**Hand-over note, visit to an aerial-filming customer**

They fly small multirotors and film with a HERO3 or HERO4 camera body (59 × 41 × 21 mm, up to 88 g). Their footage shakes and tilts with the aircraft. They need a three-axis motorised camera gimbal to hang underneath, 1,500 a year.

**Movement**
- Pan: endless, both ways.
- Tilt: 90° down to 45° up.
- Roll: take out 45° of bank either way.
- Corrections at up to 360°/s on every axis.
- With the camera off, it should fold for transport.

**Room and mass**
- Aircraft level, at any tilt: 105 mm overall height.
- Camera fitted, it must pan inside a 140 mm circle.
- 210 g at most without camera.

**It must fit**
- Six damper balls in two rows of three: rows 60.6 mm apart, pitch 14.5 mm, holes 7.1 mm in a 1.5 mm edge.
- Their clamp bar, held by two M2 × 25 thumb screws 44.8 mm apart.
- A ten-way aircraft plug and a five-way camera plug, both 1 mm pitch, and micro USB for service.

**Electrical**
- 7 to 17 V from the aircraft, 8.4 V nominal, 12 W in continuous work.
- The camera gets 5 V at 1 A and sends analogue video back to the aircraft.

**Use**
- Constant vibration, dry weather, 0 to 40 °C.
- People grab it. A 30 N push on the camera mount or the outermost joint must do no harm, powered or not.
- No loose leads outside: they snag on landing gear and tug at the camera.

**Our side**
We are a small precision machining shop that buys in its electronics. At this volume we can't carry large mould tools. Assembly is by hand at a bench, with simple jigs, so nothing may depend on a fitter's feel.

# The design

**1. What has to be held**

Three cases size the design.
- Correcting: 88 g of camera must follow 360°/s without play.
- A 30 N push, which is far larger than any flight load.
- Wiring: supply, data and video must cross three joints, one of them endless.

**2. Drive without gears**

A geared servo is fast enough, but half a degree of backlash is about 8 lines of a 1080-line picture. I drive each joint directly with an outer-rotor brushless motor. That works only if the joints are balanced.

| Axis | Stator, mm | Rated / peak, mN m |
|---|---|---|
| Pan | 28 × 4 | 30 / 55 |
| Roll, tilt | 22 × 4.5 | 20 / 35 |

**3. A one-sided chain that balances itself**

The order is base, pan, roll, tilt, cradle.
- Tilt: the camera's middle lies 1.7 mm from the axis, so 0.088 × 9.81 × 1.7 = 1.5 mN m.
- Roll: the camera sits 18.5 mm to one side, which is 16 mN m. The tilt motor and its housing hang on the other side and cancel most of it.
- Pan: the roll motor sits behind the axis, so the tilt axis goes 12 mm ahead. With tilt on the pan axis, camera and tilt link (116 g) would leave at least 0.116 × 9.81 × 12 = 14 mN m with the pan axis horizontal, half the motor's rating.

I estimate a remainder of 1 to 4 mN m per axis, to be tested. Roll inertia is about 1.3 × 10⁻⁴ kg m², so 31 mN m of spare peak torque gives 240 rad/s² and reaches 360°/s in 26 ms.

**4. Height against bank**

The base's back is 64.8 mm above the roll axis and the cradle sweeps 29.3 mm round the tilt axis: 94 mm in all. The price is clearance. Near level, at 36° of bank one way, the camera's upper side meets the pan rotor, whose face is 37.8 mm above the roll axis.

A pan arm 10 mm longer would clear 45°. It would also bring the height to 104 mm, and the thumb-screw heads would take it to the limit or past it. I keep the short arm and let the controller limit bank on that side according to tilt. This misses a target, and the customer must be told. The question to them: keep this limit, or take a pan arm about 10 mm longer, still to be worked out for looking up, with a height that may pass 105 mm? Its pan bearing would see 30 × (94.5 + 9.5)/9.5 = 328 N, and a tenth more in other poses: 361 N of 386 N, to be checked again once the length is fixed.

**5. Seven cores through the joints**

- Pan needs a slip ring: a 5.9 mm capsule inside the hollow shaft, twelve circuits on seven leads.
- Slip rings on roll and tilt would add friction and contacts where travel is limited. There the cores run through the shaft in an open coil between two silicone bushes 19.3 mm apart. The largest twist, 225°, takes √(19.3² + 2.4²) − 19.3 = 0.15 mm of at least 2.1 mm of slack.
- In the arms the cores lie in milled channels under polycarbonate strips.
- The wires occupy the shaft's centre, so each encoder reads a 14 × 10 × 2.5 mm ring magnet from the side, 8.9 mm off the axis.

**6. Bearings and shafts for a grabbing hand**

| Joint | Bearing pair, distance | Front bearing's load from 30 N | Static rating |
|---|---|---|---|
| Tilt | MR128, 11.4 mm | 30 × (40.3 + 11.4)/11.4 = 136 N; about 180 N with the stop's share | 274 N |
| Roll | MR128, 11.4 mm | 30 × (61.3 + 11.4)/11.4 = 191 N; about 220 N with the stop's share | 274 N |
| Pan, folded | MR148, 9.5 mm | 30 × (84.5 + 9.5)/9.5 = 297 N | 386 N |

Other poses and push points add up to a tenth, and the ratings still hold.

Rotor cap and hollow shaft are one piece of 7075, so no press fit carries these moments. The pan shaft (8 mm outside, 6.4 mm bore) sees 30 × 84.5/29.7 = 85 MPa.

A nut clamps both inner rings and a spacer to the shaft's collar. The rear outer ring is bonded against a land. The front one floats on a wave washer, whose height the spacer sets, so nobody adjusts preload.

**7. Stops inside the motors**

A lug in the flux sleeve meets a stainless pin in the hub, 11.45 mm off the axis. One pin leaves tilt 320°, enough to turn the cradle for mounting the camera. Two pins leave roll 145°: 47° one way, and 98° the other so that the empty cradle folds. A push on the tilt housing gives about 1.2 N m, or 105 N on the pin. With 0.8 mm of lever it bends at about 250 MPa; cold-drawn 316 yields near 400.

**8. Thin arms, stiff alloy**

The pan arm is 15 × 3.1 mm with a channel in it. A push along the pan axis at the clamp post acts 63 mm from the arm's bend: 30 × 63/10.5 mm³ = 180 MPa. 7075 yields near 500 MPa. 6061, near 275, would keep a factor of only 1.5. Arms, hubs, rotor caps and cradle are therefore 7075. Base, housings and sensor cap are 6061.

**9. Supply**

Motors at rated torque take 5.6 W (12 Ω at about 0.4 A each), the camera's converter 5.9 W and the logic about 0.6 W with its regulators' losses: 12.1 W. That is over 12 W, so the controllers cap each motor's continuous current at 0.37 A: 3 × 12 × 0.37² = 4.9 W, or 11.4 W in all with cold windings, which leaves roll and tilt 18.5 mN m. Copper above about 50 °C takes this past 12 W, so the cap must fall as the windings warm. All motors at peak bring this to just under 3 A at 8.4 V. The aircraft socket has three 1 A pins a pole.

The camera's feed has its own fuse and its own 5 V converter beside the camera socket, so a shorted camera lead does not stop the controllers. At 7 V a winding passes at most 0.58 A, so peak torque drops by a sixth. The capped continuous torque stays.

**Making, at 1,500 a year**

- Milled and anodised: base box, motor plate, housings, covers, arms, sensor cap, cradle. Most pocket corners take a 1.6 mm radius for the cutter.
- Turned: hubs, rotor caps, spacers, brass magnet holders, and steel flux sleeves from tube. Roll and tilt share every motor piece.
- Laser cut: sensor lid, and the slip ring's strap, which is then bent.
- Die-cut: channel strips and insulating films.
- Moulded: only the small silicone bush, in a simple press mould.
- Bought: stators, magnets, bearings, slip ring, connectors, pins, screws. Boards are made and populated to our layout.

**Assembly and service**

1. Press each flux sleeve on its cap in wet epoxy with the magnet ring inside, then cure.
2. Fit stator, pins, washer and front bearing to the hub. Slide in the rotor, add spacer and rear bearing, tighten the nut to 0.4 N m, and let the bearing's bond cure under preload.
3. Screw the small motors and drive boards to their housings.
4. Build outward-in: sensor cap on the tilt motor, then tilt unit on the roll arm. Each harness is dropped through its shaft first, with its plugs on, before the next link covers the shaft; the slit bushes are closed on two marks.
5. Fit pan motor, base board and slip ring to the motor plate, and close the box with four screws. Screw the pan arm to the pan rotor, lay the slip ring's leads, close the channel, and only then fit the roll unit.
6. Fit the cradle last and calibrate.

Each drive board is reached by removing its housing's cover, the base board by unscrewing the base box. For the sensor board the cradle comes off first, then the lid. All screws get low-strength threadlocker against vibration.

**Check against the brief**

| Target | Verdict |
|---|---|
| Camera, clamp screws, dampers, plugs | Met: seat 41 mm plus 0.1 mm play, threads 44.8 mm apart, damper pattern as given, ten- and five-way sockets of 1 mm pitch, micro USB |
| Pan endless | Met: slip ring, no stop |
| Tilt 90° down, 45° up | Met: stops at 225° down and 95° up |
| Roll 45° either way | Missed on one side: 45° only when looking 40° down or steeper, 32° at level, 15° at 45° up; the pads on rotor and arm will take some of this. Other side met |
| 360°/s | To be tested; torque suffices on roll, the inertias of pan and tilt are still to be worked out |
| Folds for transport | Met, camera off: roll turns 98° to its stop |
| Height 105 mm | Met, 94 mm; the thumb-screw heads add a few millimetres |
| Circle 140 mm | Met, about 120 mm |
| Mass 210 g | Met: the pieces add up to about 183 g, which leaves 27 g for the cores and the boards' small parts; to be weighed |
| 7 to 17 V, 12 W | 12 W met only with cold windings: 11.4 W at 8.4 V with the current cap, 12.1 W without it; a lower cap for warm windings must be worked out, then measured. The motor drivers take 3 to 20 V; the converters must be chosen for 17 V |
| Camera 5 V, 1 A, video | Met by sum: the feed draws about 0.9 A at 7 V, over two slip-ring circuits of 1 A each; picture noise to be tested |
| 30 N push | Met by sum for bearings, shafts, stop pins, both arms (roll arm 30 × 48/9.7 mm³ = 148 MPa) and the cradle's prongs (sideways 30 × 23/4.0 mm³ = 172 MPa), with the pan bearing at up to 85% of its rating; the screwed joints are to be tested; missed for a fitted camera until the pads are worked out: it strikes the bare pan rotor or, with a thumb screw, rotor or arm |
| No loose leads | Met inside the gimbal; open for the aircraft's and camera's own leads, which need clips on base and cradle that are not in the model yet |
| Vibration, 0 to 40 °C | To be tested |
| Dry weather | Met; the motors have open 0.3 mm running gaps, so grit can enter; whether they need a labyrinth lip is to be settled by a dust test |
| 1,500 a year, bench assembly | No large moulds, preload set by parts. Not shown: machine hours for 10 milled and 15 turned pieces per gimbal, and tightening torques for the screws; both must be worked out |

Weak spots: with the power off, the camera itself is the end stop against the pan rotor; looking steeply up, a thumb screw strikes first, on rotor or arm. A 30 N push drives them there with the power on too, so rotor and arm need soft pads where they are struck; the thickness, which costs bank clearance, must be worked out and the push tested, level and looking up. The cradle's prongs end at the clamp posts, so a round-edged camera can be pushed about 3° askew, and the horizon with it. Longer prongs or a further stop for the camera must be worked out before release.

Not yet in the model below:
- Arm length, once the customer has chosen: holds up release.
- Pads on pan rotor and arm: hold up release.
- Longer cradle prongs or a further stop for the camera: hold up release.
- Clips on base and cradle for the aircraft's and camera's leads: hold up release.

design.py (build123d, millimetres) builds the pieces and their assembly, and ends with product, the parts list, where each made piece names the folder of its shop programs. Its other words: bodies: what moves as one, the first standing still; joins: how the copies of a body hold; joints: a tree, each at 0 in the pose drawn; stops: copies that meet at the end of a range; cables: drawn only; order: each copy with the way it comes from, and how far; show: about six seconds of the product at work; stands: false if it is held, hung or bolted down; mounted: what a wall, door or bench holds; yearly: how many are made in a year; spec: the ratings, loads, sizes and flows of such a product; drives: what moves each axis; tools: tool points with their payload. Part 1 of 3:

FILE: design.py
"""Three-axis brushless gimbal for an action camera: pan, roll and tilt, each driven directly by an outer-rotor motor."""
import math
from dataclasses import dataclass

from build123d import *


AXIS_Z = 15
PAN_SEAT = 50.6  # roll axis to the pan hub's seat
ROLL_BACK = 49.8  # pan axis to the roll cover's face
TILT_AHEAD = 12  # pan axis to the tilt axis
TILT_BACK = 44.6  # roll axis to the tilt cover's face
ROLL_POSE, TILT_POSE = -5, 2
ROLL_LEVEL, TILT_LEVEL = -90, 90  # camera level, lens forward
ROLL_STOPS, TILT_STOPS = (-137, 8), (-5, 315)
# The controller's limits of roll about level. On the side where the camera's free end rises toward the pan rotor, the limit goes by the
# lens's angle above the horizon, in straight lines between these points: camera and thumb screws stay 1.5 clear of rotor and arm.
BANK_AWAY, BANKS_TOWARD = -45, {-90: 45, -40: 45, -30: 37, -20: 32, 0: 32, 30: 30, 45: 15}

# Screws and pins
M2, M2_CLEAR, M2_HEAD, M2_SINK, M2_PITCH = 2, 2.2, 3.8, 4, 0.4
M16, M16_CLEAR, M16_HEAD, M16_SINK, M16_PITCH = 1.6, 1.8, 3, 3.6, 0.35
HEAD_RIM = 0.3  # straight rim of a countersunk head: 1.2 high in all for M2, 1 for M1.6
M2_CONE = M2_HEAD + 2 * HEAD_RIM  # the countersink's cone, carried on to the head's face
FLOOR_PROUD = 0.2  # of the heads in the thin floors of roll arm and sensor cap
PIN, PIN_SEAT, PIN_CLEAR = 2, 2.02, 2.05  # a pin, the hole that it is bonded in, and the one that it clocks
DOWEL_L, DOWEL_OUT = 4, 1.3  # its length, and how far it stands out of a rotor
PEG, PEG_CLEAR, PEG_SLOT, PEG_H = 1.5, 1.55, 2, 0.8  # two pegs locate each encoder's board, in a hole and a slot
PRESS, SLIP, BOND = 0.02, 0.03, 0.05  # on the diameter: interference, play of a pilot, room for adhesive
FLOAT_PLAY, BEARING_BOND, JOURNAL_PLAY = 0.008, 0.02, 0.006  # the front outer ring slides in H6, the rear one is bonded; the journal is fine-turned to g6
SLEEVE_PRESS = 0.03  # of a cap in its flux sleeve, pressed in wet epoxy: 150 MPa in the small sleeve; the bond alone bears 10 N m
LEAD_IN, EDGE = 0.3, 0.2
CORNER = 1.6  # inside corners of milled pockets
THIRDS = (0, 120, 240)


@dataclass(frozen=True)
class Motor:
    """Sizes of a motor along its axis, from the hub's seat toward the rotor. All but ring, rotor_d."""

    ring_d: float  # the bright flange of the hub
    ring_h: float
    rotor_d: float
    seam: float  # flux sleeve to rotor cap
    face: float  # the cap's face, where the next link is screwed on
    sleeve_bore: float
    boss: float  # inner face of the cap's boss
    boss_d: float
    web: float  # inner face of the cap's web
    stator_d: float
    core: float  # shoulder under the laminations
    stack: float
    tube_d: float
    tube_end: float  # the front bearing's face; the cap's collar and the magnet ring end here too
    spigot_d: float
    spigot_h: float  # the rear bearing's face
    bearing: tuple  # outside, width
    washer: tuple  # the wave washer's outside and bore
    pilot_h: float  # the shaft beyond the cap, in the next link
    shaft_bore: float
    arm_screw_r: float
    pin_r: float
    pin_angle: float
    hub_screw_r: float
    hub_screw_angles: tuple
    dowel: tuple  # radius, angle
    leads: tuple  # radius, angle


# The bearings stand 11.4 and 9.5 apart: a push of 30 N puts 220 N on an MR128 (static rating 274) and 300 N on an MR148 (386).
SMALL = Motor(
    ring_d=27, ring_h=2.7, rotor_d=26.7, seam=11.1, face=13.2, sleeve_bore=25.1, boss=10.2, boss_d=16, web=12.1,
    stator_d=22, core=4.3, stack=4.5, tube_d=13.6, tube_end=9.3, spigot_d=15, spigot_h=5.6, bearing=(12, 3.5), washer=(11.7, 9.8),
    pilot_h=1, shaft_bore=5.8, arm_screw_r=6.2, pin_r=6.2, pin_angle=-35,
    hub_screw_r=10.3, hub_screw_angles=THIRDS, dowel=(10, 30), leads=(9.6, 210))
LARGE = Motor(
    ring_d=33.6, ring_h=2.9, rotor_d=33, seam=10.5, face=12.8, sleeve_bore=31.2, boss=9.4, boss_d=15, web=11.7,
    stator_d=28, core=4.4, stack=4, tube_d=15.6, tube_end=8.9, spigot_d=17, spigot_h=4.6, bearing=(14, 4), washer=(13.7, 11.6),
    pilot_h=0.8, shaft_bore=6.4, arm_screw_r=5.4, pin_r=5.7, pin_angle=60,
    hub_screw_r=12.3, hub_screw_angles=(45, 135, 225, 315), dowel=(12.3, 0), leads=(11.3, 180))
RUN_GAP, CAP_CHAMFER = 0.3, 0.4
SLOTS, POLES, YOKE, END_TURNS, AIR_GAP, MAGNET_H = 12, 14, 0.9, 1.1, 0.25, 5
MAGNET_STEP, MAGNET_GAP = 0.2, 0.2  # the magnet ring sits on a step in its sleeve, and ends short of the cap's spigot
SHOULDER, LAND, RIM_WALL = 0.7, 0.9, 1
JOURNAL, COLLAR_D, PILOT_D = 8, 9, 7.4  # each rotor cap is turned in one piece with its shaft
# The magnet holder is a nut, M8 x 0.5, tightened to 0.4 N m and threadlocked: it clamps both inner rings and the spacer between them to the collar.
# The rear bearing locates the rotor: a pull goes to the hub's land, a push to the outer ring's bond. The front outer ring floats on a wave
# washer, which only gives the preload; the spacer's length sets its height.
NUT_PITCH, NUT_RESERVE, TAIL_SHORT, NUT_SLOT = 0.5, 0.4, 0.9, (1.5, 0.6)  # thread beyond the nut; the shaft's end inside it; the driver's slot
WASHER_H, SPACER_D = 0.5, 9.2  # the washer is 0.85 high when free; at 0.5 it has 960 MPa (pan: 820)
ENCODER, ENCODER_T, HOLDER_FLANGE, HOLDER_NOSE = (14, 10), 2.5, 0.6, 0.5  # ring magnet: outside and bore
HOLDER_H = ENCODER_T + HOLDER_FLANGE + HOLDER_NOSE
ENCODER_R = 8.9  # each sensor lies beside its magnet, where the field's shape hardly changes with the gap
LEAD_HOLE, LEAD_SLOT, LEAD_NOTCH = 2.8, (5.2, 1.5), 4  # in the hub, with a slot across it that passes the plug; in its seat
LEAD_SLEEVE = (3, 2, 4.4)  # silicone, slit along one side and squeezed into its hole: outside, bore, length
# A harness bush is a slit grommet, drawn free. Its waist snaps into a drive board's hole, its flanges into a groove in a shaft; either squeezes it shut on the cores, which are 1.8 across.
BUSH_D, BUSH_WAIST, BUSH_BORE, BUSH_SLIT, BUSH_H, BUSH_FLANGE, BUSH_CONE = 6.9, 6.1, 1.4, 0.2, 2, 0.5, 0.4
BUSH_GROOVE, BUSH_SUNK = 6.6, 0.8  # the groove's diameter, and how far it lies under the rotor's face

# Stops: a lug in the flux sleeve's open end meets a pin in the hub's ring; the roll motor has a second pin. The pins are
# not magnetic, so they don't cog. At this radius 1.2 N m is a force of 105 N, which both bearings share.
STOP_PIN, STOP_PIN_SEAT, STOP_PIN_L, STOP_ANGLE = 1.5, 1.55, 4, 90
LUG_BORE, LUG_H, LUG_ROOT = 22.4, 1, 0.9  # it passes over the stator; its flanks are hollow
STOP_R = SMALL.sleeve_bore / 2 - MAGNET_STEP - LUG_ROOT
LUG_TOUCH = (360 - TILT_STOPS[1] + TILT_STOPS[0]) / 2  # from the lug's middle to a pin that it touches
LUG_ARC = 2 * (LUG_TOUCH + math.degrees((LUG_ROOT - STOP_PIN / 2) / STOP_R))  # between the centres of its flanks
LUG_ANGLE = STOP_ANGLE + LUG_TOUCH - 180 - ROLL_STOPS[0]
STOP_ANGLES = (STOP_ANGLE, STOP_ANGLE + 2 * LUG_TOUCH + ROLL_STOPS[1] - ROLL_STOPS[0])
SENSOR_CLOCK = STOP_ANGLE + LUG_TOUCH - TILT_STOPS[0] - LUG_ANGLE  # the tilt rotor's first screw in the sensor cap

# Housing and cover of the roll and tilt joints: z from the cover's face along the motor, x toward the arm
JOINT_R, NECK_HALF, FLANK_END, NECK_START, NECK_END = 13.5, 10.6, 20, 25, 28.2
FLANK_BLEND, NECK_BLEND, BEVEL = 2, 3.2, 1.3
COVER_H, HOUSING_FACE, HUB_SEAT = 7.7, 11.5, 14.4
WALL, COVER_FLOOR, HOUSING_FLOOR, BOSS_R = 1.3, 1.1, 10.4, 2.1
COVER_SCREW_R, COVER_SCREW_ANGLES = 10.4, (60, 180, 300)
NECK_SCREWS, NECK_SCREW_HEAD = [(19.4, 9.9), (19.4, -9.9)], HOUSING_FACE - 0.4
NECK_TAP, FOOT_TAP, BOARD_TAP = 5.2, 5.2, 3.1  # thread depths
FOOT_SCREW_Y, FOOT_SCREW_Z = 7.3, 9.6
THROAT_HALF, THROAT_START = 5.3, 19.3  # the harness's way through the neck
HUB_SCREW_SEAT = 1.6  # metal under the hub screws' heads
BOARD_SEAT, BOARD_T, BOARD_GAP, BOARD_END, BOARD_BAY = 4.8, 0.8, 0.4, 24.6, -7.3  # the motor's leads pass in the bay
BOARD_SCREWS, STANDOFF_R = [(12.3, 9.2), (12.3, -9.2)], 1.8
BOARD_PEGS, REST_R = [(-8.4, 5), (22.6, 0)], 1.5  # each stands on a rest for the board
FILM_T = 0.1

# Arms, each in the frame of the housing that it carries
TONGUE_L, TONGUE_PLAY = 1.5, 0.05
INLAY_HALF, INLAY_DEPTH, INLAY_T, INLAY_PLAY = 5.3, 0.6, 0.5, 0.1  # channel covers
CHANNEL_HALF, CHANNEL_DEPTH, CHANNEL_START, INLAY_START = 4.2, 1.8, 8, 9.3
PAN_ARM_IN, PAN_ARM_OUT, PAN_ARM_HALF = 34.7, PAN_SEAT - LARGE.face, 7.5
PAN_ARM_BEND, PAN_ARM_HEEL, PAN_ARM_SLANT, PAN_ARM_FLARE = 8.7, 31.1, 14.7, (10.1, 16.5)
PAN_ARM_BEND_Z = HOUSING_FACE + math.sqrt(PAN_ARM_BEND**2 - (NECK_END - PAN_ARM_IN + PAN_ARM_BEND) ** 2)
PAN_INLAY_END, PAN_INLAY_STEP = ROLL_BACK - 3.3, (32.5, 12.2)
PAN_CHANNEL_STEPS = [(36.5, 14.5), (35.4, 12.3), (34.2, 10), (32.5, CHANNEL_START)]  # floor and start of each
PAN_GROOVE_W, PAN_GROOVE_L, PAN_GROOVE_DEPTH, PAN_DOWEL_DEPTH, PAN_FOOT_HEAD = 5.8, 8.5, 2.1, 1.7, 34.3
ROLL_ARM_OUT = TILT_AHEAD + ROLL_BACK - HUB_SEAT - SMALL.face
ROLL_ARM_IN, ROLL_ARM_HALF, ROLL_ARM_END, ROLL_ARM_CORNER = 31.3, 7.7, TILT_BACK + 8, 6
ROLL_ARM_BEND, ROLL_ARM_HEEL, ROLL_ARM_SLANT, ROLL_ARM_FLARE = ROLL_ARM_IN - NECK_END, 31.3, 9.8, (9.8, 16)
ROLL_ARM_BEND_Z = HOUSING_FACE + ROLL_ARM_BEND
ROLL_INLAY_END, ROLL_INLAY_CORNER = TILT_BACK + 2.7, 4.4
ROLL_FOOT_HEAD, ROLL_SEAT_DEPTH = 33.6, 1.3

# Base, in the pan motor's frame
BOX_HALF, BOX_CORNER, PLATE_BEVEL = 19.8, 2.2, 1.1
PAD_R, PAD_BLEND, PLATE_FACE, PLATE_BACK, BOX_BACK = 16.7, 1.5, -2.6, -4.9, -14.2
FLANGE_FRONT, FLANGE_T, FLANGE_BLEND, FLANGE_BREAK, BREAK_START = -8.4, 1.5, 1.5, 0.3, 23  # the edges are broken from this x on
DAMPER_X, DAMPER_PITCH, DAMPER_D, LOBE_R, LOBE_BLEND = 30.3, 14.5, 7.1, 5.2, 2.6
DAMPER_HOLES = [(side * DAMPER_X, k * DAMPER_PITCH) for side in (-1, 1) for k in (-1, 0, 1)]
BOX_WALL, BOX_FLOOR, PLATE_FLOOR, WELL_R = 1.1, -13.2, -3.6, 14.8
BOX_SCREW_AT, BOX_SCREW_HEAD, BOX_TAP, POST_PLAY = 15.7, -13.4, 3.9, 0.05
BOX_SCREWS = [(a * BOX_SCREW_AT, b * BOX_SCREW_AT) for a in (-1, 1) for b in (-1, 1)]
BOX_INSIDE_R = BOX_HALF - BOX_WALL - BOX_SCREW_AT
BOX_POST_R, BOX_SEAT_R, PLATE_RIM = BOX_INSIDE_R - POST_PLAY, 2.6, 2
BASE_BOARD_TOP, BASE_BOARD_T, BASE_BOARD_HOLE, KEYWAY = -8.6, 1, 6, (1.5, 4.3)  # the keyway: width and reach
BASE_BOARD_BACK = BASE_BOARD_TOP - BASE_BOARD_T
STRAP_SCREWS, STRAP_TAP = [(0, 10.5), (0, -10.5)], 3.2
BASE_PEGS = [(3.4, 10.5), (-3.4, -10.5)]  # on the strap's posts
STRAP_T, STRAP_W, STRAP_HALF, STRAP_TOP_HALF, STRAP_ANGLE, STRAP_BEND, STRAP_CORNER = 0.5, 5, 13, 4.4, 45, 0.5, 1
SLIP_RING_D, SLIP_RING_END, SLIP_HEAD_D, SLIP_HEAD_H, SLIP_ROTOR_END, SLIP_BORE_END = 5.9, 3.4, 7.6, 2, 10, 7.2
SLIP_KEY = (1.4, 3.8)  # under the head: width and reach
SLIP_ROTOR_D, TANG, DRIVE_SLOT = 3.2, (2.3, 3.5), (6, 2.5)  # the rotor's two flats, across and along, float in the pan shaft's slot
CUSHION_T, CUSHION_SQUEEZE = 1, 0.3  # foam between the strap and the slip ring's head
STRAP_RISE = SLIP_HEAD_H + CUSHION_T - CUSHION_SQUEEZE
AIRCRAFT_WINDOW, SERVICE_WINDOW, SERVICE_FLOOR = 14.4, 8.2, -8.8  # the first passes a JST SH plug with its ears, 13 wide
BOARD_TONGUE = 13.6  # it carries the aircraft's socket out into its window

# Sensor cap, in the tilt rotor's frame from the rotor's face; the cradle lies toward -y
SENSOR_R, SENSOR_H = 12.9, 6
SENSOR_WALL, SENSOR_FLOOR, SENSOR_FLAT, SENSOR_SEAT, LID_T, LID_PLAY = 1.1, 1.1, 9.4, 3.9, 1.2, 0.1
LID_SCREWS = [(8.5, 4.3), (-8.5, 4.3)]
CRADLE_SCREW_X, CRADLE_SCREW_Z, CRADLE_TAP, PORT_HALF, LUG_TOP = 6.9, 2.9, 4.1, 4.5, -3.6
SENSOR_TONGUE_END, RELIEF_START, RELIEF_FLOOR = 13.7, 8.2, 0.5  # the floor is relieved under the camera's socket

# Cradle: y along the tilt axis from the roll axis, z toward the camera's lens
TILT_FACE = HUB_SEAT + SMALL.face - TILT_BACK  # the tilt rotor's face
CAMERA = (41, 59, 21)  # the HERO3 and HERO4 body that the cradle takes
CRADLE_TOP, CRADLE_BOTTOM, LEDGE_T, LIP_H = -9, -14, 1.5, 1.2
BAR_NEAR, BAR_FAR, LUG_HALF, LUG_END = -12.3, -5.5, 10.4, -16.5
PRONG_IN, PRONG_OUT, PRONG_END = 17.9, 20.1, 17.4
LEDGE_IN, LIP_IN, LIP_OUT = -16.4, -21.3, -22.7
RIB_IN = -20.5
POST_Y, POST_R, PLAIN_POST_X, LIP_POST_X = 17.6, 2.4, 21.5, -23.3  # the posts take M2 x 25 thumb screws
POST_RISES, SEAT_PLAY = (0.8, 2), 0.1
CRADLE_BLEND, CRADLE_CORNER = 2.6, 1.6

# Sockets for the outside: JST SH, 1 mm pitch, side entry, and micro USB B; each place is x, y, angle and side of its board
SOCKET_BACK, SOCKET_MOUTH, SOCKET_H, SOCKET_DEPTH, PLUG_H = 1.7, -2.6, 2.95, 3.1, 1.8
CAMERA_WAYS, AIRCRAFT_WAYS = 5, 10
USB_W, USB_H, USB_BACK, USB_MOUTH = 7.5, 2.5, 1.65, -3.35
BASE_AIRCRAFT, BASE_SERVICE, SENSOR_CAMERA = (-5.6, -16.5, 0, "top"), (7.3, -15.6, 0, "top"), (0, -10.5, 0, "top")
# Sockets inside: JST ACH, 1.2 mm pitch; the plugs are pressed in from above, and pass through the shafts with their leads on
ACH_PITCH, ACH_H, ACH_BACK, ACH_MOUTH, ACH_WALL, ACH_FLOOR, ACH_LIP, ACH_CORE = 1.2, 1.4, 2, -2.3, 0.6, 0.2, 0.3, 0.85
POWER_WAYS, SIGNAL_WAYS, MOTOR_WAYS = 4, 3, 3
PORT_SOCKETS = (3.25, -3.85)  # a harness ends in a port: a power and a signal socket side by side
OUTLET, INLET = 1, -1  # the side that a port's power socket lies on; inlets and outlets have one pin-out
DRIVE_IN, DRIVE_OUT, DRIVE_MOTOR = (19, 0, 90, "bottom"), (9.6, 0, -90, "bottom"), (-1.6, -6.8, -90, "bottom")
BASE_OUT, BASE_MOTOR, SENSOR_IN = (13.5, 0, -90, "bottom"), (-LARGE.leads[0], 6.7, 0, "bottom"), (0, 7, 0, "top")
CORE_D, CORE_PITCH, CORE_BEND = 0.6, 0.62, 1.9  # 28 AWG, 40 strands in thin silicone
COIL_R, COIL_TURNS, COIL_POINTS = 1.6, 1.5, 10  # in a shaft the cores lie in an open coil, 2.1 to 2.7 longer than the way between their bushes
CROSS_START, CROSS_SPREAD = 0.6, 0.8  # from this share of the coil on, the cores change places; the bundle opens by so much for it
LOOP_OUT, LOOP_BACK, LOOP_END, LOOP_Z = 1.6, -3.5, -7.1, 2.2  # the service loop under the sensor board: x of its two legs, y of its end, height

BOTTOM = (Align.CENTER, Align.CENTER, Align.MIN)
TOP = (Align.CENTER, Align.CENTER, Align.MAX)


def polar(radius, angle):
    return radius * math.cos(math.radians(angle)), radius * math.sin(math.radians(angle))


def ring_of(radius, angles):
    return [polar(radius, angle) for angle in angles]


def at_height(z, points):
    return [(x, y, z) for x, y in points]


def span(x0, x1, y0, y1, mode=Mode.ADD):
    """Adds a rectangle between these limits to the open sketch."""
    Polygon((x0, y0), (x1, y0), (x1, y1), (x0, y1), align=None, mode=mode)


def wedge(radius, angle, arc, mode=Mode.ADD):
    """Adds a triangle from the axis, so many degrees wide about an angle, to the open sketch."""
    Polygon((0, 0), polar(radius, angle - arc / 2), polar(radius, angle + arc / 2), align=None, mode=mode)


def near(vertices, *points):
    return [min(vertices, key=lambda v: math.dist((v.X, v.Y), point)) for point in points]


def cutter_corners(radius=CORNER):
    """Rounds the corners of the open sketch as a cutter leaves them in a pocket, or with a negative radius round an outline."""
    offset(amount=-radius)
    offset(amount=radius)


def turned(*profile):
    """A solid of revolution about z through (radius, z) points."""
    with BuildPart() as body:
        with BuildSketch(Plane.XZ):
            Polygon(*profile, align=None)
        revolve(axis=Axis.Z)
    return body.part


def sunk_hole(depth, clear=M2_CLEAR, sink=M2_SINK, head=M2_HEAD, above=4):
    """The room for a countersunk screw whose head ends at z = 0 and whose shank points to -z."""
    cone = head / 2 + HEAD_RIM
    return turned((0, above), (sink / 2, above), (sink / 2, sink / 2 - cone), (clear / 2, clear / 2 - cone), (clear / 2, -depth), (0, -depth))


def tapped_hole(d, pitch, depth):
    """A blind thread from z = 0 down, and the tap drill's hole beyond it."""
    core, end = (d - pitch) / 2, depth + 1.5 * pitch
    return turned((0, 0), (d / 2, 0), (d / 2, -depth), (core, -depth), (core, -end), (0, -end - core * math.tan(math.radians(20))))


def lead_in(d, size=LEAD_IN):
    """The chamfer at the mouth of a bore that runs from z = 0 down."""
    return turned((0, 0), (d / 2 + size, 0), (d / 2, -size), (0, -size))


def edge_break(outline, within, size=EDGE):
    """The metal that a chamfer takes off a face at z = 0 that looks up, along the part of its outline within an area."""
    with BuildPart() as kept:
        extrude(outline, 2 * size, dir=DOWN)
        chamfer(kept.edges().group_by(Axis.Z)[-1], size)
    with BuildPart() as waste:
        extrude(outline & within, size, dir=DOWN)
        add(kept.part, mode=Mode.SUBTRACT)
    return waste.part


def peg():
    return turned((0, 0), (PEG / 2, 0), (PEG / 2, EDGE - PEG_H), (PEG / 2 - EDGE, -PEG_H), (0, -PEG_H))


def peg_holes(points, rotation):
    """A hole and a slot for a board's two pegs."""
    with BuildSketch() as holes:
        with Locations(points[0]):
            Circle(PEG_CLEAR / 2)
        with Locations(points[1]):
            SlotOverall(PEG_SLOT, PEG_CLEAR, rotation=rotation)
    return holes.sketch


def facing(point, way):
    return Plane(origin=point, z_dir=way).location


UP, DOWN, OUT, BACK = (0, 0, 1), (0, 0, -1), (1, 0, 0), (-1, 0, 0)


# ---------------------------------------------------------------- motors

def holder_end(m):
    """The magnet holder's outer end."""
    return -m.spigot_h - HOLDER_H


def shaft_thread(m):
    """From the shaft's tail to the thread's end."""
    return holder_end(m) + TAIL_SHORT, holder_end(m) + HOLDER_H + NUT_RESERVE


def spacer_ends(m):
    """The rear and the front inner ring's faces."""
    return m.bearing[1] - m.spigot_h, m.tube_end - m.bearing[1]


def hub_profile(m):
    outside_d, end, (rear_face, front_face) = m.bearing[0], m.tube_end, spacer_ends(m)
    front, rear, land = (outside_d + FLOAT_PLAY) / 2, (outside_d + BEARING_BOND) / 2, outside_d / 2 - LAND
    spigot, tube, ring = (m.spigot_d - SLIP) / 2, (m.tube_d - BOND) / 2, m.ring_d / 2
    outside = [(tube - EDGE, end), (tube, end - EDGE), (tube, m.core), (m.tube_d / 2 + SHOULDER, m.core), (m.tube_d / 2 + SHOULDER, m.ring_h),
               (ring - EDGE, m.ring_h), (ring, m.ring_h - EDGE), (ring, 0), (spigot, 0), (spigot, LEAD_IN - m.spigot_h), (spigot - LEAD_IN, -m.spigot_h)]
    inside = [(front + LEAD_IN, end), (front, end - LEAD_IN), (front, front_face - WASHER_H), (land, front_face - WASHER_H),
              (land, rear_face), (rear, rear_face), (rear, LEAD_IN - m.spigot_h), (rear + LEAD_IN, -m.spigot_h)]
    return outside, inside


def make_hub(m=SMALL):
    """Stator hub: the bright ring, with one bearing in the tube in front and one in the spigot behind."""
    outside, inside = hub_profile(m)
    with BuildPart() as hub:
        add(turned(*outside, *inside[::-1]))
        with Locations(ring_of(m.hub_screw_r, m.hub_screw_angles)):
            Hole(M16 / 2)
        with Locations(polar(*m.dowel)):
            Hole(PIN_SEAT / 2)
        with BuildSketch():
            with PolarLocations(m.leads[0], 1, m.leads[1]):
                Circle(LEAD_HOLE / 2)
                SlotOverall(*LEAD_SLOT, rotation=90)
        extrude(amount=m.ring_h, mode=Mode.SUBTRACT)
        if m is SMALL:
            with Locations(ring_of(STOP_R, STOP_ANGLES)):
                Hole(STOP_PIN_SEAT / 2)
    return hub.part


def make_pan_hub():
    return make_hub(LARGE)


def spacer_profile(m):
    """Outside and inside, from the front end."""
    (start, end), rim, bore, tip = spacer_ends(m), SPACER_D / 2, (JOURNAL + BOND) / 2, EDGE / 2
    length = end - start
    return [(rim - tip, length), (rim, length - tip), (rim, tip), (rim - tip, 0)], [(bore + tip, length), (bore, length - tip), (bore, tip), (bore + tip, 0)]


def make_bearing_spacer(m=SMALL):
    """Between the inner rings; of the hub's alloy, so that the preload holds when the motor warms."""
    outside, inside = spacer_profile(m)
    with BuildPart() as spacer:
        add(turned(*outside, *inside[::-1]))
    return spacer.part


def make_pan_bearing_spacer():
    return make_bearing_spacer(LARGE)


def lead_notch(m):
    """The way for a motor's leads through the seat that its hub stands on."""
    with BuildSketch() as notch:
        with PolarLocations(m.leads[0] / 2, 1, m.leads[1]):
            SlotCenterToCenter(m.leads[0], LEAD_NOTCH)
    return notch.sketch


def cap_profile(m):
    """The outside, from the shaft's tail to the pilot."""
    journal, spigot, rim, pilot = (JOURNAL - JOURNAL_PLAY) / 2, (m.sleeve_bore + SLEEVE_PRESS) / 2, m.rotor_d / 2, (PILOT_D - SLIP) / 2
    tail, start, end = shaft_thread(m)[0], m.tube_end + MAGNET_GAP, m.face + m.pilot_h
    return [(journal - LEAD_IN, tail), (journal, tail + LEAD_IN), (journal, m.tube_end), (COLLAR_D / 2, m.tube_end), (COLLAR_D / 2, start),
            (spigot - LEAD_IN, start), (spigot, start + LEAD_IN), (spigot, m.seam), (rim - EDGE / 2, m.seam), (rim, m.seam + EDGE / 2), (rim, m.face - CAP_CHAMFER), (rim - CAP_CHAMFER, m.face),
            (pilot, m.face), (pilot, end - EDGE), (pilot - EDGE, end)]


def drive_slot():
    """In the pan shaft's end: it passes the slip ring's plugs and turns its rotor."""
    with BuildSketch() as slot:
        SlotOverall(*DRIVE_SLOT, rotation=90)
    return slot.sketch


def bush_groove(m):
    """In the shaft's bore, from the tail's side."""
    bore, groove, end = m.shaft_bore / 2, BUSH_GROOVE / 2, m.face - BUSH_SUNK
    return [(bore, end - BUSH_H), (groove, end - BUSH_H), (groove, end), (bore, end)]


def make_rotor_cap(m=SMALL):
    """Cap and hollow shaft in one piece."""
    outside = cap_profile(m)
    tail, end, bore = outside[0][1], outside[-1][1], m.shaft_bore / 2
    with BuildPart() as cap:
        add(turned((0, tail), *outside, (0, end)))
        with BuildSketch(Plane.XY.offset(m.tube_end)):  # the collar bears on the inner ring alone
            Circle(m.sleeve_bore / 2 - RIM_WALL)
            Circle(COLLAR_D / 2, mode=Mode.SUBTRACT)
        extrude(amount=m.boss - m.tube_end, mode=Mode.SUBTRACT)
        with BuildSketch(Plane.XY.offset(m.boss)):  # room for the end turns
            Circle(m.sleeve_bore / 2 - RIM_WALL)
            Circle(m.boss_d / 2, mode=Mode.SUBTRACT)
        extrude(amount=m.web - m.boss, mode=Mode.SUBTRACT)
        if m is SMALL:  # the harness twists inside the shaft
            Hole(bore)
            add(turned(*bush_groove(m)), mode=Mode.SUBTRACT)
            add(Pos(0, 0, end) * lead_in(m.shaft_bore), mode=Mode.SUBTRACT)
        else:  # the slip ring's room
            add(turned((0, tail), (bore, tail), (bore, SLIP_BORE_END), (0, SLIP_BORE_END + bore * math.tan(math.radians(20)))), mode=Mode.SUBTRACT)
            extrude(drive_slot(), end, dir=UP, mode=Mode.SUBTRACT)
        add(facing((0, 0, tail), DOWN) * lead_in(m.shaft_bore, EDGE), mode=Mode.SUBTRACT)
        with Locations(at_height(m.face, ring_of(m.arm_screw_r, THIRDS))):
            Hole(M2 / 2)
            add(lead_in(M2), mode=Mode.SUBTRACT)
        with Locations(polar(m.pin_r, m.pin_angle)):
            Hole(PIN_SEAT / 2)
    return cap.part


def make_pan_rotor_cap():
    return make_rotor_cap(LARGE)


def sleeve_profile(m):
    bore, rim, start, tip = m.sleeve_bore / 2, m.rotor_d / 2, m.ring_h + RUN_GAP, EDGE / 2
    mouth, seat = bore - MAGNET_STEP, m.tube_end - MAGNET_H
    return ([(rim - tip, m.seam), (rim, m.seam - tip), (rim, start + tip), (rim - tip, start)],
            [(bore + EDGE, m.seam), (bore, m.seam - EDGE), (bore, seat), (mouth, seat), (mouth, start)])


def make_flux_sleeve(m=SMALL):
    """A jig clocks its lug to the cap's dowel as it is pressed on."""
    outside, inside = sleeve_profile(m)
    with BuildPart() as sleeve:
        add(turned(*outside, *inside[::-1]))
        if m is SMALL:  # the stop lug
            with BuildSketch(Plane.XY.offset(m.ring_h + RUN_GAP)):
                Circle(m.sleeve_bore / 2 + EDGE)
                Circle(LUG_BORE / 2, mode=Mode.SUBTRACT)
                wedge(m.rotor_d, LUG_ANGLE, LUG_ARC, Mode.INTERSECT)
                with Locations(ring_of(STOP_R, (LUG_ANGLE - LUG_ARC / 2, LUG_ANGLE + LUG_ARC / 2))):
                    Circle(LUG_ROOT, mode=Mode.SUBTRACT)
            extrude(amount=LUG_H)
    return sleeve.part


def make_pan_flux_sleeve():
    return make_flux_sleeve(LARGE)


def holder_profile():
    seat, flange = (ENCODER[1] - BOND) / 2, ENCODER[1] / 2 + 1
    back = HOLDER_H - HOLDER_NOSE
    return [(COLLAR_D / 2, HOLDER_H), (COLLAR_D / 2, back), (flange, back), (flange, ENCODER_T), (seat, ENCODER_T), (seat, EDGE), (seat - EDGE, 0)]


def make_magnet_holder():
    """The bearings' nut, with the encoder magnet's seat; its nose bears on the inner ring alone."""
    with BuildPart() as holder:
        add(turned((0, HOLDER_H), *holder_profile(), (0, 0)))
        Hole(JOURNAL / 2)
        add(Pos(0, 0, HOLDER_H) * lead_in(JOURNAL, EDGE), mode=Mode.SUBTRACT)
        Box(ENCODER[0], *NUT_SLOT, align=BOTTOM, mode=Mode.SUBTRACT)
    return holder.part


def make_stator_core(m):
    """Twelve-slot lamination stack of the frameless motor."""
    with BuildPart() as core:
        with BuildSketch(Plane.XY.offset(m.core)):
            Circle(m.stator_d / 2)
            Circle(m.stator_d / 2 - 0.6, mode=Mode.SUBTRACT)  # pole shoes
            with PolarLocations(m.stator_d / 2, SLOTS, 180 / SLOTS):
                Rectangle(2, 1.1, mode=Mode.SUBTRACT)  # slot openings
            with PolarLocations(m.tube_d / 2, SLOTS):
                Rectangle((m.stator_d - m.tube_d) / 2 - 0.3, m.stator_d / 16, align=(Align.MIN, Align.CENTER))  # teeth
            Circle(m.tube_d / 2 + YOKE)
            Circle(m.tube_d / 2, mode=Mode.SUBTRACT)
        extrude(amount=m.stack)
    return core.part


def make_windings(m):
    """One coil on each tooth, joined by the ring of their cross-overs."""
    inner, outer = m.tube_d / 2 + YOKE + 0.1, m.stator_d / 2 - 0.9
    wide = 2 * inner * math.tan(math.pi / SLOTS) - 0.2
    with BuildPart() as coil:
        with BuildSketch(Plane.YZ.offset(inner)):
            with Locations((0, m.core + m.stack / 2)):
                RectangleRounded(wide, m.stack + 2 * END_TURNS, 1.1)
                Rectangle(m.stator_d / 16, m.stack, mode=Mode.SUBTRACT)
        extrude(amount=outer - inner)
    with BuildPart() as windings:
        with PolarLocations(0, SLOTS):
            add(coil.part)
        with BuildSketch(Plane.XY.offset(m.core - 0.8)):
            Circle(inner + 0.9)
            Circle(inner + 0.3, mode=Mode.SUBTRACT)
        extrude(amount=0.6)
    return windings.part


def make_magnet_ring(m):
    """Fourteen-pole ring of the frameless motor."""
    with BuildPart() as magnets:
        with BuildSketch(Plane.XY.offset(m.tube_end - MAGNET_H)):
            Circle((m.sleeve_bore - BOND) / 2)
            Circle(m.stator_d / 2 + AIR_GAP, mode=Mode.SUBTRACT)
            with PolarLocations(m.stator_d / 2 + AIR_GAP, POLES):
                Rectangle(1.6, 0.7, mode=Mode.SUBTRACT)
        extrude(amount=MAGNET_H)
    return magnets.part


def make_ring(outside, bore, height):
    with BuildPart() as ring:
        Cylinder(outside / 2, height, align=BOTTOM)
        Hole(bore / 2)
    return ring.part


def ball_track(m, play=0.0):
    """The room that a bearing's balls run in."""
    with BuildPart() as track:
        with Locations((0, 0, m.bearing[1] / 2)):
            Torus((m.bearing[0] + JOURNAL) / 4, (m.bearing[0] - JOURNAL) / 6 + play)
    return track.part


def make_inner_ring(m):
    with BuildPart() as ring:
        add(make_ring(JOURNAL + (m.bearing[0] - JOURNAL) / 4, JOURNAL, m.bearing[1]))
        add(ball_track(m, SLIP), mode=Mode.SUBTRACT)
    return ring.part


def make_outer_ring(m):
    """With the balls and the two shields."""
    outside, width = m.bearing
    shield, race = (JOURNAL + (outside - JOURNAL) / 4) / 2 + 0.04, outside / 2 - (outside - JOURNAL) / 6
    with BuildPart() as ring:
        add(turned((race, 0), (outside / 2, 0), (outside / 2, width), (race, width), (race, width - 0.2), (shield, width - 0.2), (shield, 0.2), (race, 0.2)))
        add(ball_track(m))
    return ring.part


def make_wave_washer(m):
    """Drawn flat, at its working height."""
    return make_ring(*m.washer, WASHER_H)


def bush_profile():
    """Outside and inside, from the face where the cores bend away to the cone that goes in first."""
    rim, waist, bore, neck_end = BUSH_D / 2, BUSH_WAIST / 2, BUSH_BORE / 2, BUSH_FLANGE + BOARD_T
    return ([(rim, 0), (rim, BUSH_FLANGE), (waist, BUSH_FLANGE), (waist, neck_end), (rim, neck_end), (rim, BUSH_H - BUSH_CONE), (rim - BUSH_CONE, BUSH_H)],
            [(bore + LEAD_IN, 0), (bore, LEAD_IN), (bore, BUSH_H)])


def make_harness_bush():
    """It is opened at its slit and closed round the cores, so no plug has to pass it."""
    outside, inside = bush_profile()
    with BuildPart() as bush:
        add(turned(*outside, *inside[::-1]))
        Box(BUSH_D, BUSH_SLIT, BUSH_H, align=(Align.MAX, Align.CENTER, Align.MIN), mode=Mode.SUBTRACT)
    return bush.part


# ---------------------------------------------------------------- housings

COVER_SCREWS = ring_of(COVER_SCREW_R, COVER_SCREW_ANGLES)


def housing_outline(inset=0.0, end=NECK_END):
    """A round end, straight flanks and a neck."""
    shift = inset * math.tan(math.atan2(JOINT_R - NECK_HALF, NECK_START - FLANK_END) / 2)
    half = [(0, JOINT_R - inset), (FLANK_END - shift, JOINT_R - inset), (NECK_START - shift, NECK_HALF - inset), (end, NECK_HALF - inset)]
    other = [(x, -y) for x, y in half]
    with BuildSketch() as outline:
        with BuildLine():
            Polyline(*half, *other[::-1])
            ThreePointArc(other[0], (inset - JOINT_R, 0), half[0])
        make_face()
        fillet(near(outline.vertices(), half[1], other[1]), max(FLANK_BLEND - inset, EDGE))
        if end > NECK_START + 1:
            fillet(near(outline.vertices(), half[2], other[2]), NECK_BLEND + inset)
    return outline.sketch


def wall_bosses(more=0.0):
    """The five screw bosses, each joined to the wall."""
    with BuildSketch() as bosses:
        with PolarLocations(COVER_SCREW_R + 2, len(COVER_SCREW_ANGLES), COVER_SCREW_ANGLES[0]):
            SlotCenterToCenter(4, 2 * (BOSS_R + more))
        for x, y in NECK_SCREWS:
            with Locations((x, y + math.copysign(2, y))):
                SlotCenterToCenter(4, 2 * (BOSS_R + more), rotation=90)
    return bosses.sketch


def neck_sides(half, start):
    """The metal on both sides of the neck's inside."""
    with BuildSketch() as sides:
        span(start, 2 * NECK_END, half, JOINT_R)
        span(start, 2 * NECK_END, -JOINT_R, -half)
    return sides.sketch


def cover_room():
    with BuildSketch() as room:
        add(housing_outline(WALL, NECK_END + 5))
        add(wall_bosses(), mode=Mode.SUBTRACT)
        add(neck_sides(NECK_HALF - WALL, NECK_SCREWS[0][0]), mode=Mode.SUBTRACT)
        cutter_corners()
    return room.sketch


def make_housing_cover():
    with BuildPart() as cover:
        extrude(housing_outline(), COVER_H, dir=UP)
        chamfer(cover.edges().group_by(Axis.Z)[0].filter_by(lambda e: e.center().X < NECK_END - 0.1), BEVEL)
        extrude(Pos(0, 0, COVER_FLOOR) * cover_room(), COVER_H, dir=UP, mode=Mode.SUBTRACT)
        for point in at_height(0, COVER_SCREWS):
            add(facing(point, DOWN) * sunk_hole(COVER_H), mode=Mode.SUBTRACT)
        with Locations(at_height(COVER_H, NECK_SCREWS)):
            add(tapped_hole(M2, M2_PITCH, NECK_TAP), mode=Mode.SUBTRACT)
    return cover.part


def board_rests():
    """The one at the round end is joined to the wall."""
    with BuildSketch() as rests:
        with Locations(BOARD_PEGS):
            Circle(REST_R)
        SlotCenterPoint(tuple(1.2 * v for v in BOARD_PEGS[0]), BOARD_PEGS[0], 2 * REST_R)
    return rests.sketch


def make_housing():
    """Carries the motor on its boss and the drive board inside; its neck is screwed to an arm's foot."""
    with BuildSketch() as room:
        add(housing_outline(WALL))
        add(wall_bosses(), mode=Mode.SUBTRACT)
        add(neck_sides(THROAT_HALF + 2, THROAT_START), mode=Mode.SUBTRACT)
        add(neck_sides(THROAT_HALF, THROAT_START + 2.6), mode=Mode.SUBTRACT)
        for x, y in BOARD_SCREWS:
            with Locations((x, y + math.copysign(2, y))):
                SlotCenterToCenter(4, 2 * STANDOFF_R, rotation=90, mode=Mode.SUBTRACT)
        span(NECK_END, NECK_END + 5, -THROAT_HALF, THROAT_HALF)
        add(board_rests(), mode=Mode.SUBTRACT)
        cutter_corners()
    with BuildPart() as housing:
        extrude(Pos(0, 0, COVER_H) * housing_outline(), HOUSING_FACE - COVER_H, dir=UP)
        chamfer(housing.edges().group_by(Axis.Z)[-1].filter_by(lambda e: e.center().X < NECK_END - 0.1), BEVEL)
        with Locations((0, 0, COVER_H)):
            Cylinder(JOINT_R, HUB_SEAT - COVER_H, align=BOTTOM)
        extrude(Pos(0, 0, COVER_H) * room.sketch, HOUSING_FLOOR - COVER_H, dir=UP, mode=Mode.SUBTRACT)
        with Locations(at_height(BOARD_SEAT, BOARD_SCREWS)):
            Cylinder(STANDOFF_R, COVER_H - BOARD_SEAT, align=BOTTOM)
        with Locations(at_height(BOARD_SEAT, BOARD_PEGS)):
            Cylinder(REST_R, COVER_H - BOARD_SEAT, align=BOTTOM)
            add(peg())
        with BuildSketch(Plane.XY.offset(HOUSING_FLOOR)):  # room for the hub screws' heads
            Circle(JOINT_R - WALL)
            add(wall_bosses(), mode=Mode.SUBTRACT)
            add(board_rests(), mode=Mode.SUBTRACT)
            cutter_corners()
        extrude(amount=HUB_SEAT - HUB_SCREW_SEAT - HOUSING_FLOOR, mode=Mode.SUBTRACT)
        Hole(SMALL.spigot_d / 2)
        add(Pos(0, 0, HUB_SEAT) * lead_in(SMALL.spigot_d), mode=Mode.SUBTRACT)
        with Locations(ring_of(SMALL.hub_screw_r, SMALL.hub_screw_angles)):
            Hole(M16_CLEAR / 2)
        with Locations(polar(*SMALL.dowel)):
            Hole(PIN_CLEAR / 2)
        extrude(Pos(0, 0, HUB_SEAT) * lead_notch(SMALL), HUB_SCREW_SEAT, dir=DOWN, mode=Mode.SUBTRACT)
        with Locations(COVER_SCREWS):
            Hole(M2 / 2)
        with Locations(at_height(NECK_SCREW_HEAD, NECK_SCREWS)):
            add(sunk_hole(NECK_SCREW_HEAD), mode=Mode.SUBTRACT)
        for point in at_height(BOARD_SEAT, BOARD_SCREWS):
            add(facing(point, DOWN) * tapped_hole(M16, M16_PITCH, BOARD_TAP), mode=Mode.SUBTRACT)
        for side in (-1, 1):
            add(facing((NECK_END, side * FOOT_SCREW_Y, FOOT_SCREW_Z), OUT) * tapped_hole(M2, M2_PITCH, FOOT_TAP), mode=Mode.SUBTRACT)
    return housing.part


def make_drive_board():
    """Its sockets all face the cover. The harness's plugs go endwise through its hole, where a bush then grips the cores."""
    with BuildPart() as board:
        with BuildSketch():
            add(housing_outline(WALL + BOARD_GAP))
            add(wall_bosses(BOARD_GAP), mode=Mode.SUBTRACT)
            add(neck_sides(NECK_SCREWS[0][1] - BOSS_R - BOARD_GAP, NECK_SCREWS[0][0]), mode=Mode.SUBTRACT)
            span(BOARD_END, 2 * NECK_END, -JOINT_R, JOINT_R, Mode.SUBTRACT)
            span(-JOINT_R, BOARD_BAY, -JOINT_R, 0, Mode.SUBTRACT)
            cutter_corners(CORNER - BOARD_GAP + EDGE / 2)
            cutter_corners(-CORNER)
            add(peg_holes(BOARD_PEGS, 0), mode=Mode.SUBTRACT)
        extrude(amount=BOARD_T)
        Hole(SMALL.shaft_bore / 2)
        with Locations(BOARD_SCREWS):
            Hole(M16_CLEAR / 2)
    return board.part


def make_cover_insulator():
    with BuildPart() as film:
        with BuildSketch():
            with Locations((BOARD_END / 2 - 3.5, 0)):
                RectangleRounded(BOARD_END + 7, 12.6, 3)
        extrude(amount=FILM_T)
    return film.part


# ---------------------------------------------------------------- arms

def across(x):
    """A plane square to x whose sketch x runs along the arm and whose normal points at the housing."""
    return Plane(origin=(x, 0, 0), x_dir=UP, z_dir=BACK)


def arm_plan(half, flare, end, corner):
    """The arm seen square to its face: a bar that flares to the housing's neck."""
    side = [(0, NECK_HALF - BEVEL), (BEVEL, NECK_HALF), (flare[0], NECK_HALF)]
    with BuildSketch() as plan:
        with BuildLine():
            Polyline((0, 0), *side)
            TangentArc((flare[1], half), side[-1], tangent=(-1, 0))
            Line((flare[1], half), (end - corner, half))
            TangentArc((end - corner, half), (end, half - corner), tangent=(1, 0))
            if corner < half:
                Line((end, half - corner), (end, 0))
            mirror(about=Plane.XZ)
        make_face()
    return plan.sketch


def arm_side(inner, outer, bend_z, heel, slant, end):
    """The arm seen from its side: a foot with a slanted back, a round inside corner and the bar."""
    with BuildSketch() as side:
        with BuildLine():
            Polyline((NECK_END, HOUSING_FACE), (NECK_END, 0), (heel - BEVEL, 0), (heel, BEVEL), (outer, slant), (outer, end), (inner, end), (inner, bend_z))
            TangentArc((inner, bend_z), (NECK_END, HOUSING_FACE), tangent=(0, -1))
        make_face()
    return side.sketch


def channel(start, end, half, corner):
    """A pocket along an arm, with the cutter's corners at the foot."""
    with BuildSketch() as pocket:
        span(start, end, -half, half)
        fillet(pocket.vertices().group_by(Axis.X)[-1], corner)
        fillet(pocket.vertices().group_by(Axis.X)[0], CORNER)
    return pocket.sketch


def tongue():
    """The foot's tongue, which enters the cover's neck."""
    with BuildSketch(across(NECK_END)) as outline:
        with Locations(((COVER_FLOOR + COVER_H) / 2, 0)):
            RectangleRounded(COVER_H - COVER_FLOOR - 2 * TONGUE_PLAY, 2 * (NECK_HALF - WALL - TONGUE_PLAY), 1)
    return outline.sketch


def arm_bar(side, plan):
    """The area of an arm beyond its flare and its inside corner."""
    with BuildSketch() as bar:
        span(max(side[2], plan[1][1]) + 0.5, side[-1], -JOINT_R, JOINT_R)
    return bar.sketch


def arm_blank(side, plan, foot_head):
    """Side and plan together, with the tongue that enters the cover and the two screw holes of the foot."""
    with BuildPart() as arm:
        extrude(Plane.XZ * arm_side(*side), JOINT_R, both=True)
        extrude(across(2 * NECK_END) * arm_plan(*plan), 2 * NECK_END, dir=BACK, mode=Mode.INTERSECT)
        add(across(side[0]) * edge_break(arm_plan(*plan), arm_bar(side, plan)), mode=Mode.SUBTRACT)
        extrude(tongue(), TONGUE_L, dir=BACK)
        chamfer(arm.edges().group_by(Axis.X)[0], LEAD_IN)
        for y in (-FOOT_SCREW_Y, FOOT_SCREW_Y):
            add(facing((foot_head, y, FOOT_SCREW_Z), OUT) * sunk_hole(foot_head - NECK_END), mode=Mode.SUBTRACT)
    return arm.part


PAN_ARM_END = ROLL_BACK + PAN_ARM_HALF
PAN_SIDE = (PAN_ARM_IN, PAN_ARM_OUT, PAN_ARM_BEND_Z, PAN_ARM_HEEL, PAN_ARM_SLANT, PAN_ARM_END + 1)
ROLL_SIDE = (ROLL_ARM_IN, ROLL_ARM_OUT, ROLL_ARM_BEND_Z, ROLL_ARM_HEEL, ROLL_ARM_SLANT, ROLL_ARM_END + 1)
PAN_FLANGE = Plane(origin=(PAN_ARM_OUT, 0, ROLL_BACK), x_dir=UP, z_dir=BACK).location  # the rotor's face on each arm
ROLL_FLANGE = Plane(origin=(ROLL_ARM_OUT, 0, TILT_BACK), x_dir=DOWN, z_dir=BACK).location
ROLL_ARM_SCREWS = [(x, y, ROLL_ARM_OUT - ROLL_ARM_IN - (CHANNEL_DEPTH - FLOOR_PROUD if x > 0 else 0)) for x, y in ring_of(SMALL.arm_screw_r, THIRDS)]  # one lies under the inlay
PAN_ARM_SCREWS = at_height(PAN_ARM_OUT - PAN_ARM_IN, ring_of(LARGE.arm_screw_r, THIRDS))
PAN_PLAN = (PAN_ARM_HALF, PAN_ARM_FLARE, PAN_ARM_END, PAN_ARM_HALF)
ROLL_PLAN = (ROLL_ARM_HALF, ROLL_ARM_FLARE, ROLL_ARM_END, ROLL_ARM_CORNER)
ALMOST = 0.01
# The inlay's seat and the harness's channel: floor, start, end, half width and end radius of each pocket
PAN_POCKETS = [*[(floor, start, PAN_INLAY_END, INLAY_HALF, INLAY_HALF - ALMOST) for floor, start in ((PAN_ARM_IN + INLAY_DEPTH, PAN_INLAY_STEP[1]), (PAN_INLAY_STEP[0], INLAY_START))],
               *[(floor, start, PAN_INLAY_END - INLAY_HALF + CHANNEL_HALF, CHANNEL_HALF, CHANNEL_HALF - ALMOST) for floor, start in PAN_CHANNEL_STEPS]]

ROLL_POCKETS = [(ROLL_ARM_IN + INLAY_DEPTH, INLAY_START, ROLL_INLAY_END, INLAY_HALF, ROLL_INLAY_CORNER),
                (ROLL_ARM_IN + CHANNEL_DEPTH, CHANNEL_START + 1, ROLL_INLAY_END - 0.8, CHANNEL_HALF, ROLL_INLAY_CORNER - 1)]


def pan_groove():
    """From the pilot's seat to the channel, as wide as the harness's plugs need."""
    with BuildSketch() as groove:
        with Locations((CORNER, 0)):
            RectangleRounded(PAN_GROOVE_L + CORNER, PAN_GROOVE_W, CORNER, align=(Align.MAX, Align.CENTER))
    return groove.sketch


def make_pan_arm():
    with BuildPart() as arm:
        add(arm_blank(PAN_SIDE, PAN_PLAN, PAN_FOOT_HEAD))
        for floor, *pocket in PAN_POCKETS:
            extrude(across(floor) * channel(*pocket), floor - NECK_END, dir=BACK, mode=Mode.SUBTRACT)
        with BuildSketch(Plane(PAN_FLANGE)):
            Circle(PILOT_D / 2)
            add(pan_groove())
        extrude(amount=PAN_GROOVE_DEPTH, mode=Mode.SUBTRACT)
        with Locations(PAN_FLANGE):
            with Locations(polar(LARGE.pin_r, LARGE.pin_angle)):
                Cylinder(PIN_CLEAR / 2, PAN_DOWEL_DEPTH, align=BOTTOM, mode=Mode.SUBTRACT)
            with Locations(PAN_ARM_SCREWS):
                add(sunk_hole(PAN_ARM_OUT - PAN_ARM_IN), mode=Mode.SUBTRACT)
    return arm.part


def make_roll_arm():
    with BuildPart() as arm:
        add(arm_blank(ROLL_SIDE, ROLL_PLAN, ROLL_FOOT_HEAD))
        for floor, *pocket in ROLL_POCKETS:
            extrude(across(floor) * channel(*pocket), floor - NECK_END, dir=BACK, mode=Mode.SUBTRACT)
        with Locations(ROLL_FLANGE):
            Cylinder(PILOT_D / 2, ROLL_SEAT_DEPTH, align=BOTTOM, mode=Mode.SUBTRACT)  # the pilot's seat opens into the channel
            add(Rot(180, 0, 0) * lead_in(PILOT_D), mode=Mode.SUBTRACT)
            with Locations(polar(SMALL.pin_r, SMALL.pin_angle)):
                Cylinder(PIN_CLEAR / 2, ROLL_ARM_OUT - ROLL_ARM_IN, align=BOTTOM, mode=Mode.SUBTRACT)
            with Locations(ROLL_ARM_SCREWS):
                add(sunk_hole(ROLL_ARM_OUT - ROLL_ARM_IN), mode=Mode.SUBTRACT)
    return arm.part


def inlay_turn(inner, bend):
    """The angle through which an inlay follows the arm's inside corner; it stops just short of the housing."""
    return math.degrees(math.acos((NECK_END + INLAY_PLAY - inner + bend) / (bend + INLAY_DEPTH - INLAY_T)))


def make_inlay(inner, bend, bend_z, end, corner):
    """A matt strip that closes an arm's channel."""
    face, half = inner + INLAY_DEPTH - INLAY_T, INLAY_HALF - INLAY_PLAY
    with BuildPart() as inlay:
        with BuildSketch(across(face + INLAY_T)) as plan:
            span(bend_z, end - INLAY_PLAY, -half, half)
            fillet(plan.vertices().group_by(Axis.X)[-1], corner - INLAY_PLAY)
        extrude(amount=INLAY_T)
        revolve(inlay.faces().sort_by(Axis.Z)[0], Axis((inner - bend, 0, bend_z), (0, 1, 0)), inlay_turn(inner, bend))
    return inlay.part


PAN_INLAY = (PAN_ARM_IN, PAN_ARM_BEND, PAN_ARM_BEND_Z, PAN_INLAY_END, INLAY_HALF - ALMOST)
ROLL_INLAY = (ROLL_ARM_IN, ROLL_ARM_BEND, ROLL_ARM_BEND_Z, ROLL_INLAY_END, ROLL_INLAY_CORNER)


def make_pan_inlay():
    return make_inlay(*PAN_INLAY)


def make_roll_inlay():
    return make_inlay(*ROLL_INLAY)


# ---------------------------------------------------------------- base

def box_outline(inset=0.0, corner=BOX_CORNER):
    with BuildSketch() as outline:
        RectangleRounded(2 * (BOX_HALF - inset), 2 * (BOX_HALF - inset), corner)
    return outline.sketch


def strap_posts(reach=0.0, more=0.0):
    """Each takes a strap screw and a peg; with a reach, they run out toward the rim."""
    with BuildSketch() as posts:
        for (x, y), (peg_x, _) in zip(STRAP_SCREWS, BASE_PEGS):
            with Locations(((x + peg_x) / 2, y + math.copysign(reach / 2, y))):
                if reach:
                    RectangleRounded(abs(peg_x - x) + 2 * (STANDOFF_R + more), reach + 2 * (STANDOFF_R + more), STANDOFF_R + more)
                else:
                    SlotCenterToCenter(abs(peg_x - x), 2 * (STANDOFF_R + more))
    return posts.sketch


def make_motor_plate():
    """The box's lid: a pad for the pan motor outside, posts for the board inside."""
    with BuildPart() as plate:
        with BuildSketch(Plane.XY.offset(PLATE_BACK)):
            add(box_outline())
        extrude(amount=PLATE_FACE - PLATE_BACK)
        chamfer(plate.edges().group_by(Axis.Z)[-1], PLATE_BEVEL)
        chamfer(plate.edges().group_by(Axis.Z)[0], EDGE / 2)
        Cylinder(PAD_R, -PLATE_FACE, align=TOP)
        fillet(plate.edges().filter_by(GeomType.CIRCLE).filter_by(lambda e: abs(e.radius - PAD_R) < ALMOST).sort_by(Axis.Z)[0], PAD_BLEND)
        with BuildSketch(Plane.XY.offset(PLATE_BACK)):
            Rectangle(2 * (BOX_HALF - PLATE_RIM), 2 * (BOX_HALF - PLATE_RIM))
            with GridLocations(4 * BOX_SCREW_AT, 4 * BOX_SCREW_AT, 2, 2):
                RectangleRounded(2 * (BOX_SCREW_AT + BOX_POST_R), 2 * (BOX_SCREW_AT + BOX_POST_R), BOX_POST_R, mode=Mode.SUBTRACT)
            cutter_corners()
        extrude(amount=PLATE_FLOOR - PLATE_BACK, mode=Mode.SUBTRACT)
        with BuildSketch(Plane.XY.offset(-HUB_SCREW_SEAT)):  # the well for the hub screws' heads
            Circle(WELL_R)
            add(strap_posts(4, EDGE / 2), mode=Mode.SUBTRACT)
            cutter_corners()
        extrude(amount=PLATE_BACK, mode=Mode.SUBTRACT)
        with Locations(at_height(BASE_BOARD_TOP, BOX_SCREWS)):
            Cylinder(BOX_POST_R, PLATE_BACK - BASE_BOARD_TOP, align=BOTTOM)
        extrude(Pos(0, 0, BASE_BOARD_TOP) * strap_posts(), PLATE_FLOOR - BASE_BOARD_TOP, dir=UP)
        with Locations(at_height(BASE_BOARD_TOP, BASE_PEGS)):
            add(peg())
        Hole(LARGE.spigot_d / 2)
        add(lead_in(LARGE.spigot_d), mode=Mode.SUBTRACT)
        with Locations(ring_of(LARGE.hub_screw_r, LARGE.hub_screw_angles)):
            Hole(M16_CLEAR / 2)
        with Locations(polar(*LARGE.dowel)):
            Hole(PIN_CLEAR / 2)
        extrude(lead_notch(LARGE), HUB_SCREW_SEAT, dir=DOWN, mode=Mode.SUBTRACT)
        for point in at_height(BASE_BOARD_TOP, BOX_SCREWS):
            add(facing(point, DOWN) * tapped_hole(M2, M2_PITCH, BOX_TAP), mode=Mode.SUBTRACT)
        for point in at_height(BASE_BOARD_TOP, STRAP_SCREWS):
            add(facing(point, DOWN) * tapped_hole(M16, M16_PITCH, STRAP_TAP), mode=Mode.SUBTRACT)
    return plate.part


def flange_outline():
    """Three lobes a side, with round notches between them."""
    half, reach = DAMPER_PITCH + LOBE_R, math.sqrt((LOBE_R + LOBE_BLEND) ** 2 - (DAMPER_PITCH / 2) ** 2)
    with BuildSketch() as outline:
        Rectangle(2 * DAMPER_X, 2 * half)
        for side in (-1, 1):
            for y in (0, -DAMPER_PITCH):
                Polygon(*[(side * DAMPER_X, y), (side * (DAMPER_X + reach), y + DAMPER_PITCH / 2), (side * DAMPER_X, y + DAMPER_PITCH)][::side], align=None)
        with Locations(DAMPER_HOLES):
            Circle(LOBE_R)
        with GridLocations(2 * (DAMPER_X + reach), DAMPER_PITCH, 2, 2):
            Circle(LOBE_BLEND, mode=Mode.SUBTRACT)
    return outline.sketch


def flange_ends():
    with BuildSketch() as ends:
        with GridLocations(2 * BREAK_START + DAMPER_X, 0, 2, 1):
            Rectangle(DAMPER_X, 3 * BOX_HALF)
    return ends.sketch


WINDOWS = [(BASE_AIRCRAFT[0], AIRCRAFT_WINDOW, BASE_BOARD_BACK), (BASE_SERVICE[0], SERVICE_WINDOW, SERVICE_FLOOR)]  # middle, width, floor


def window(middle, wide):
    with BuildSketch() as outline:
        with Locations((middle, -BOX_HALF)):
            RectangleRounded(wide, 8 * BOX_WALL, 2 * BOX_WALL)
    return outline.sketch
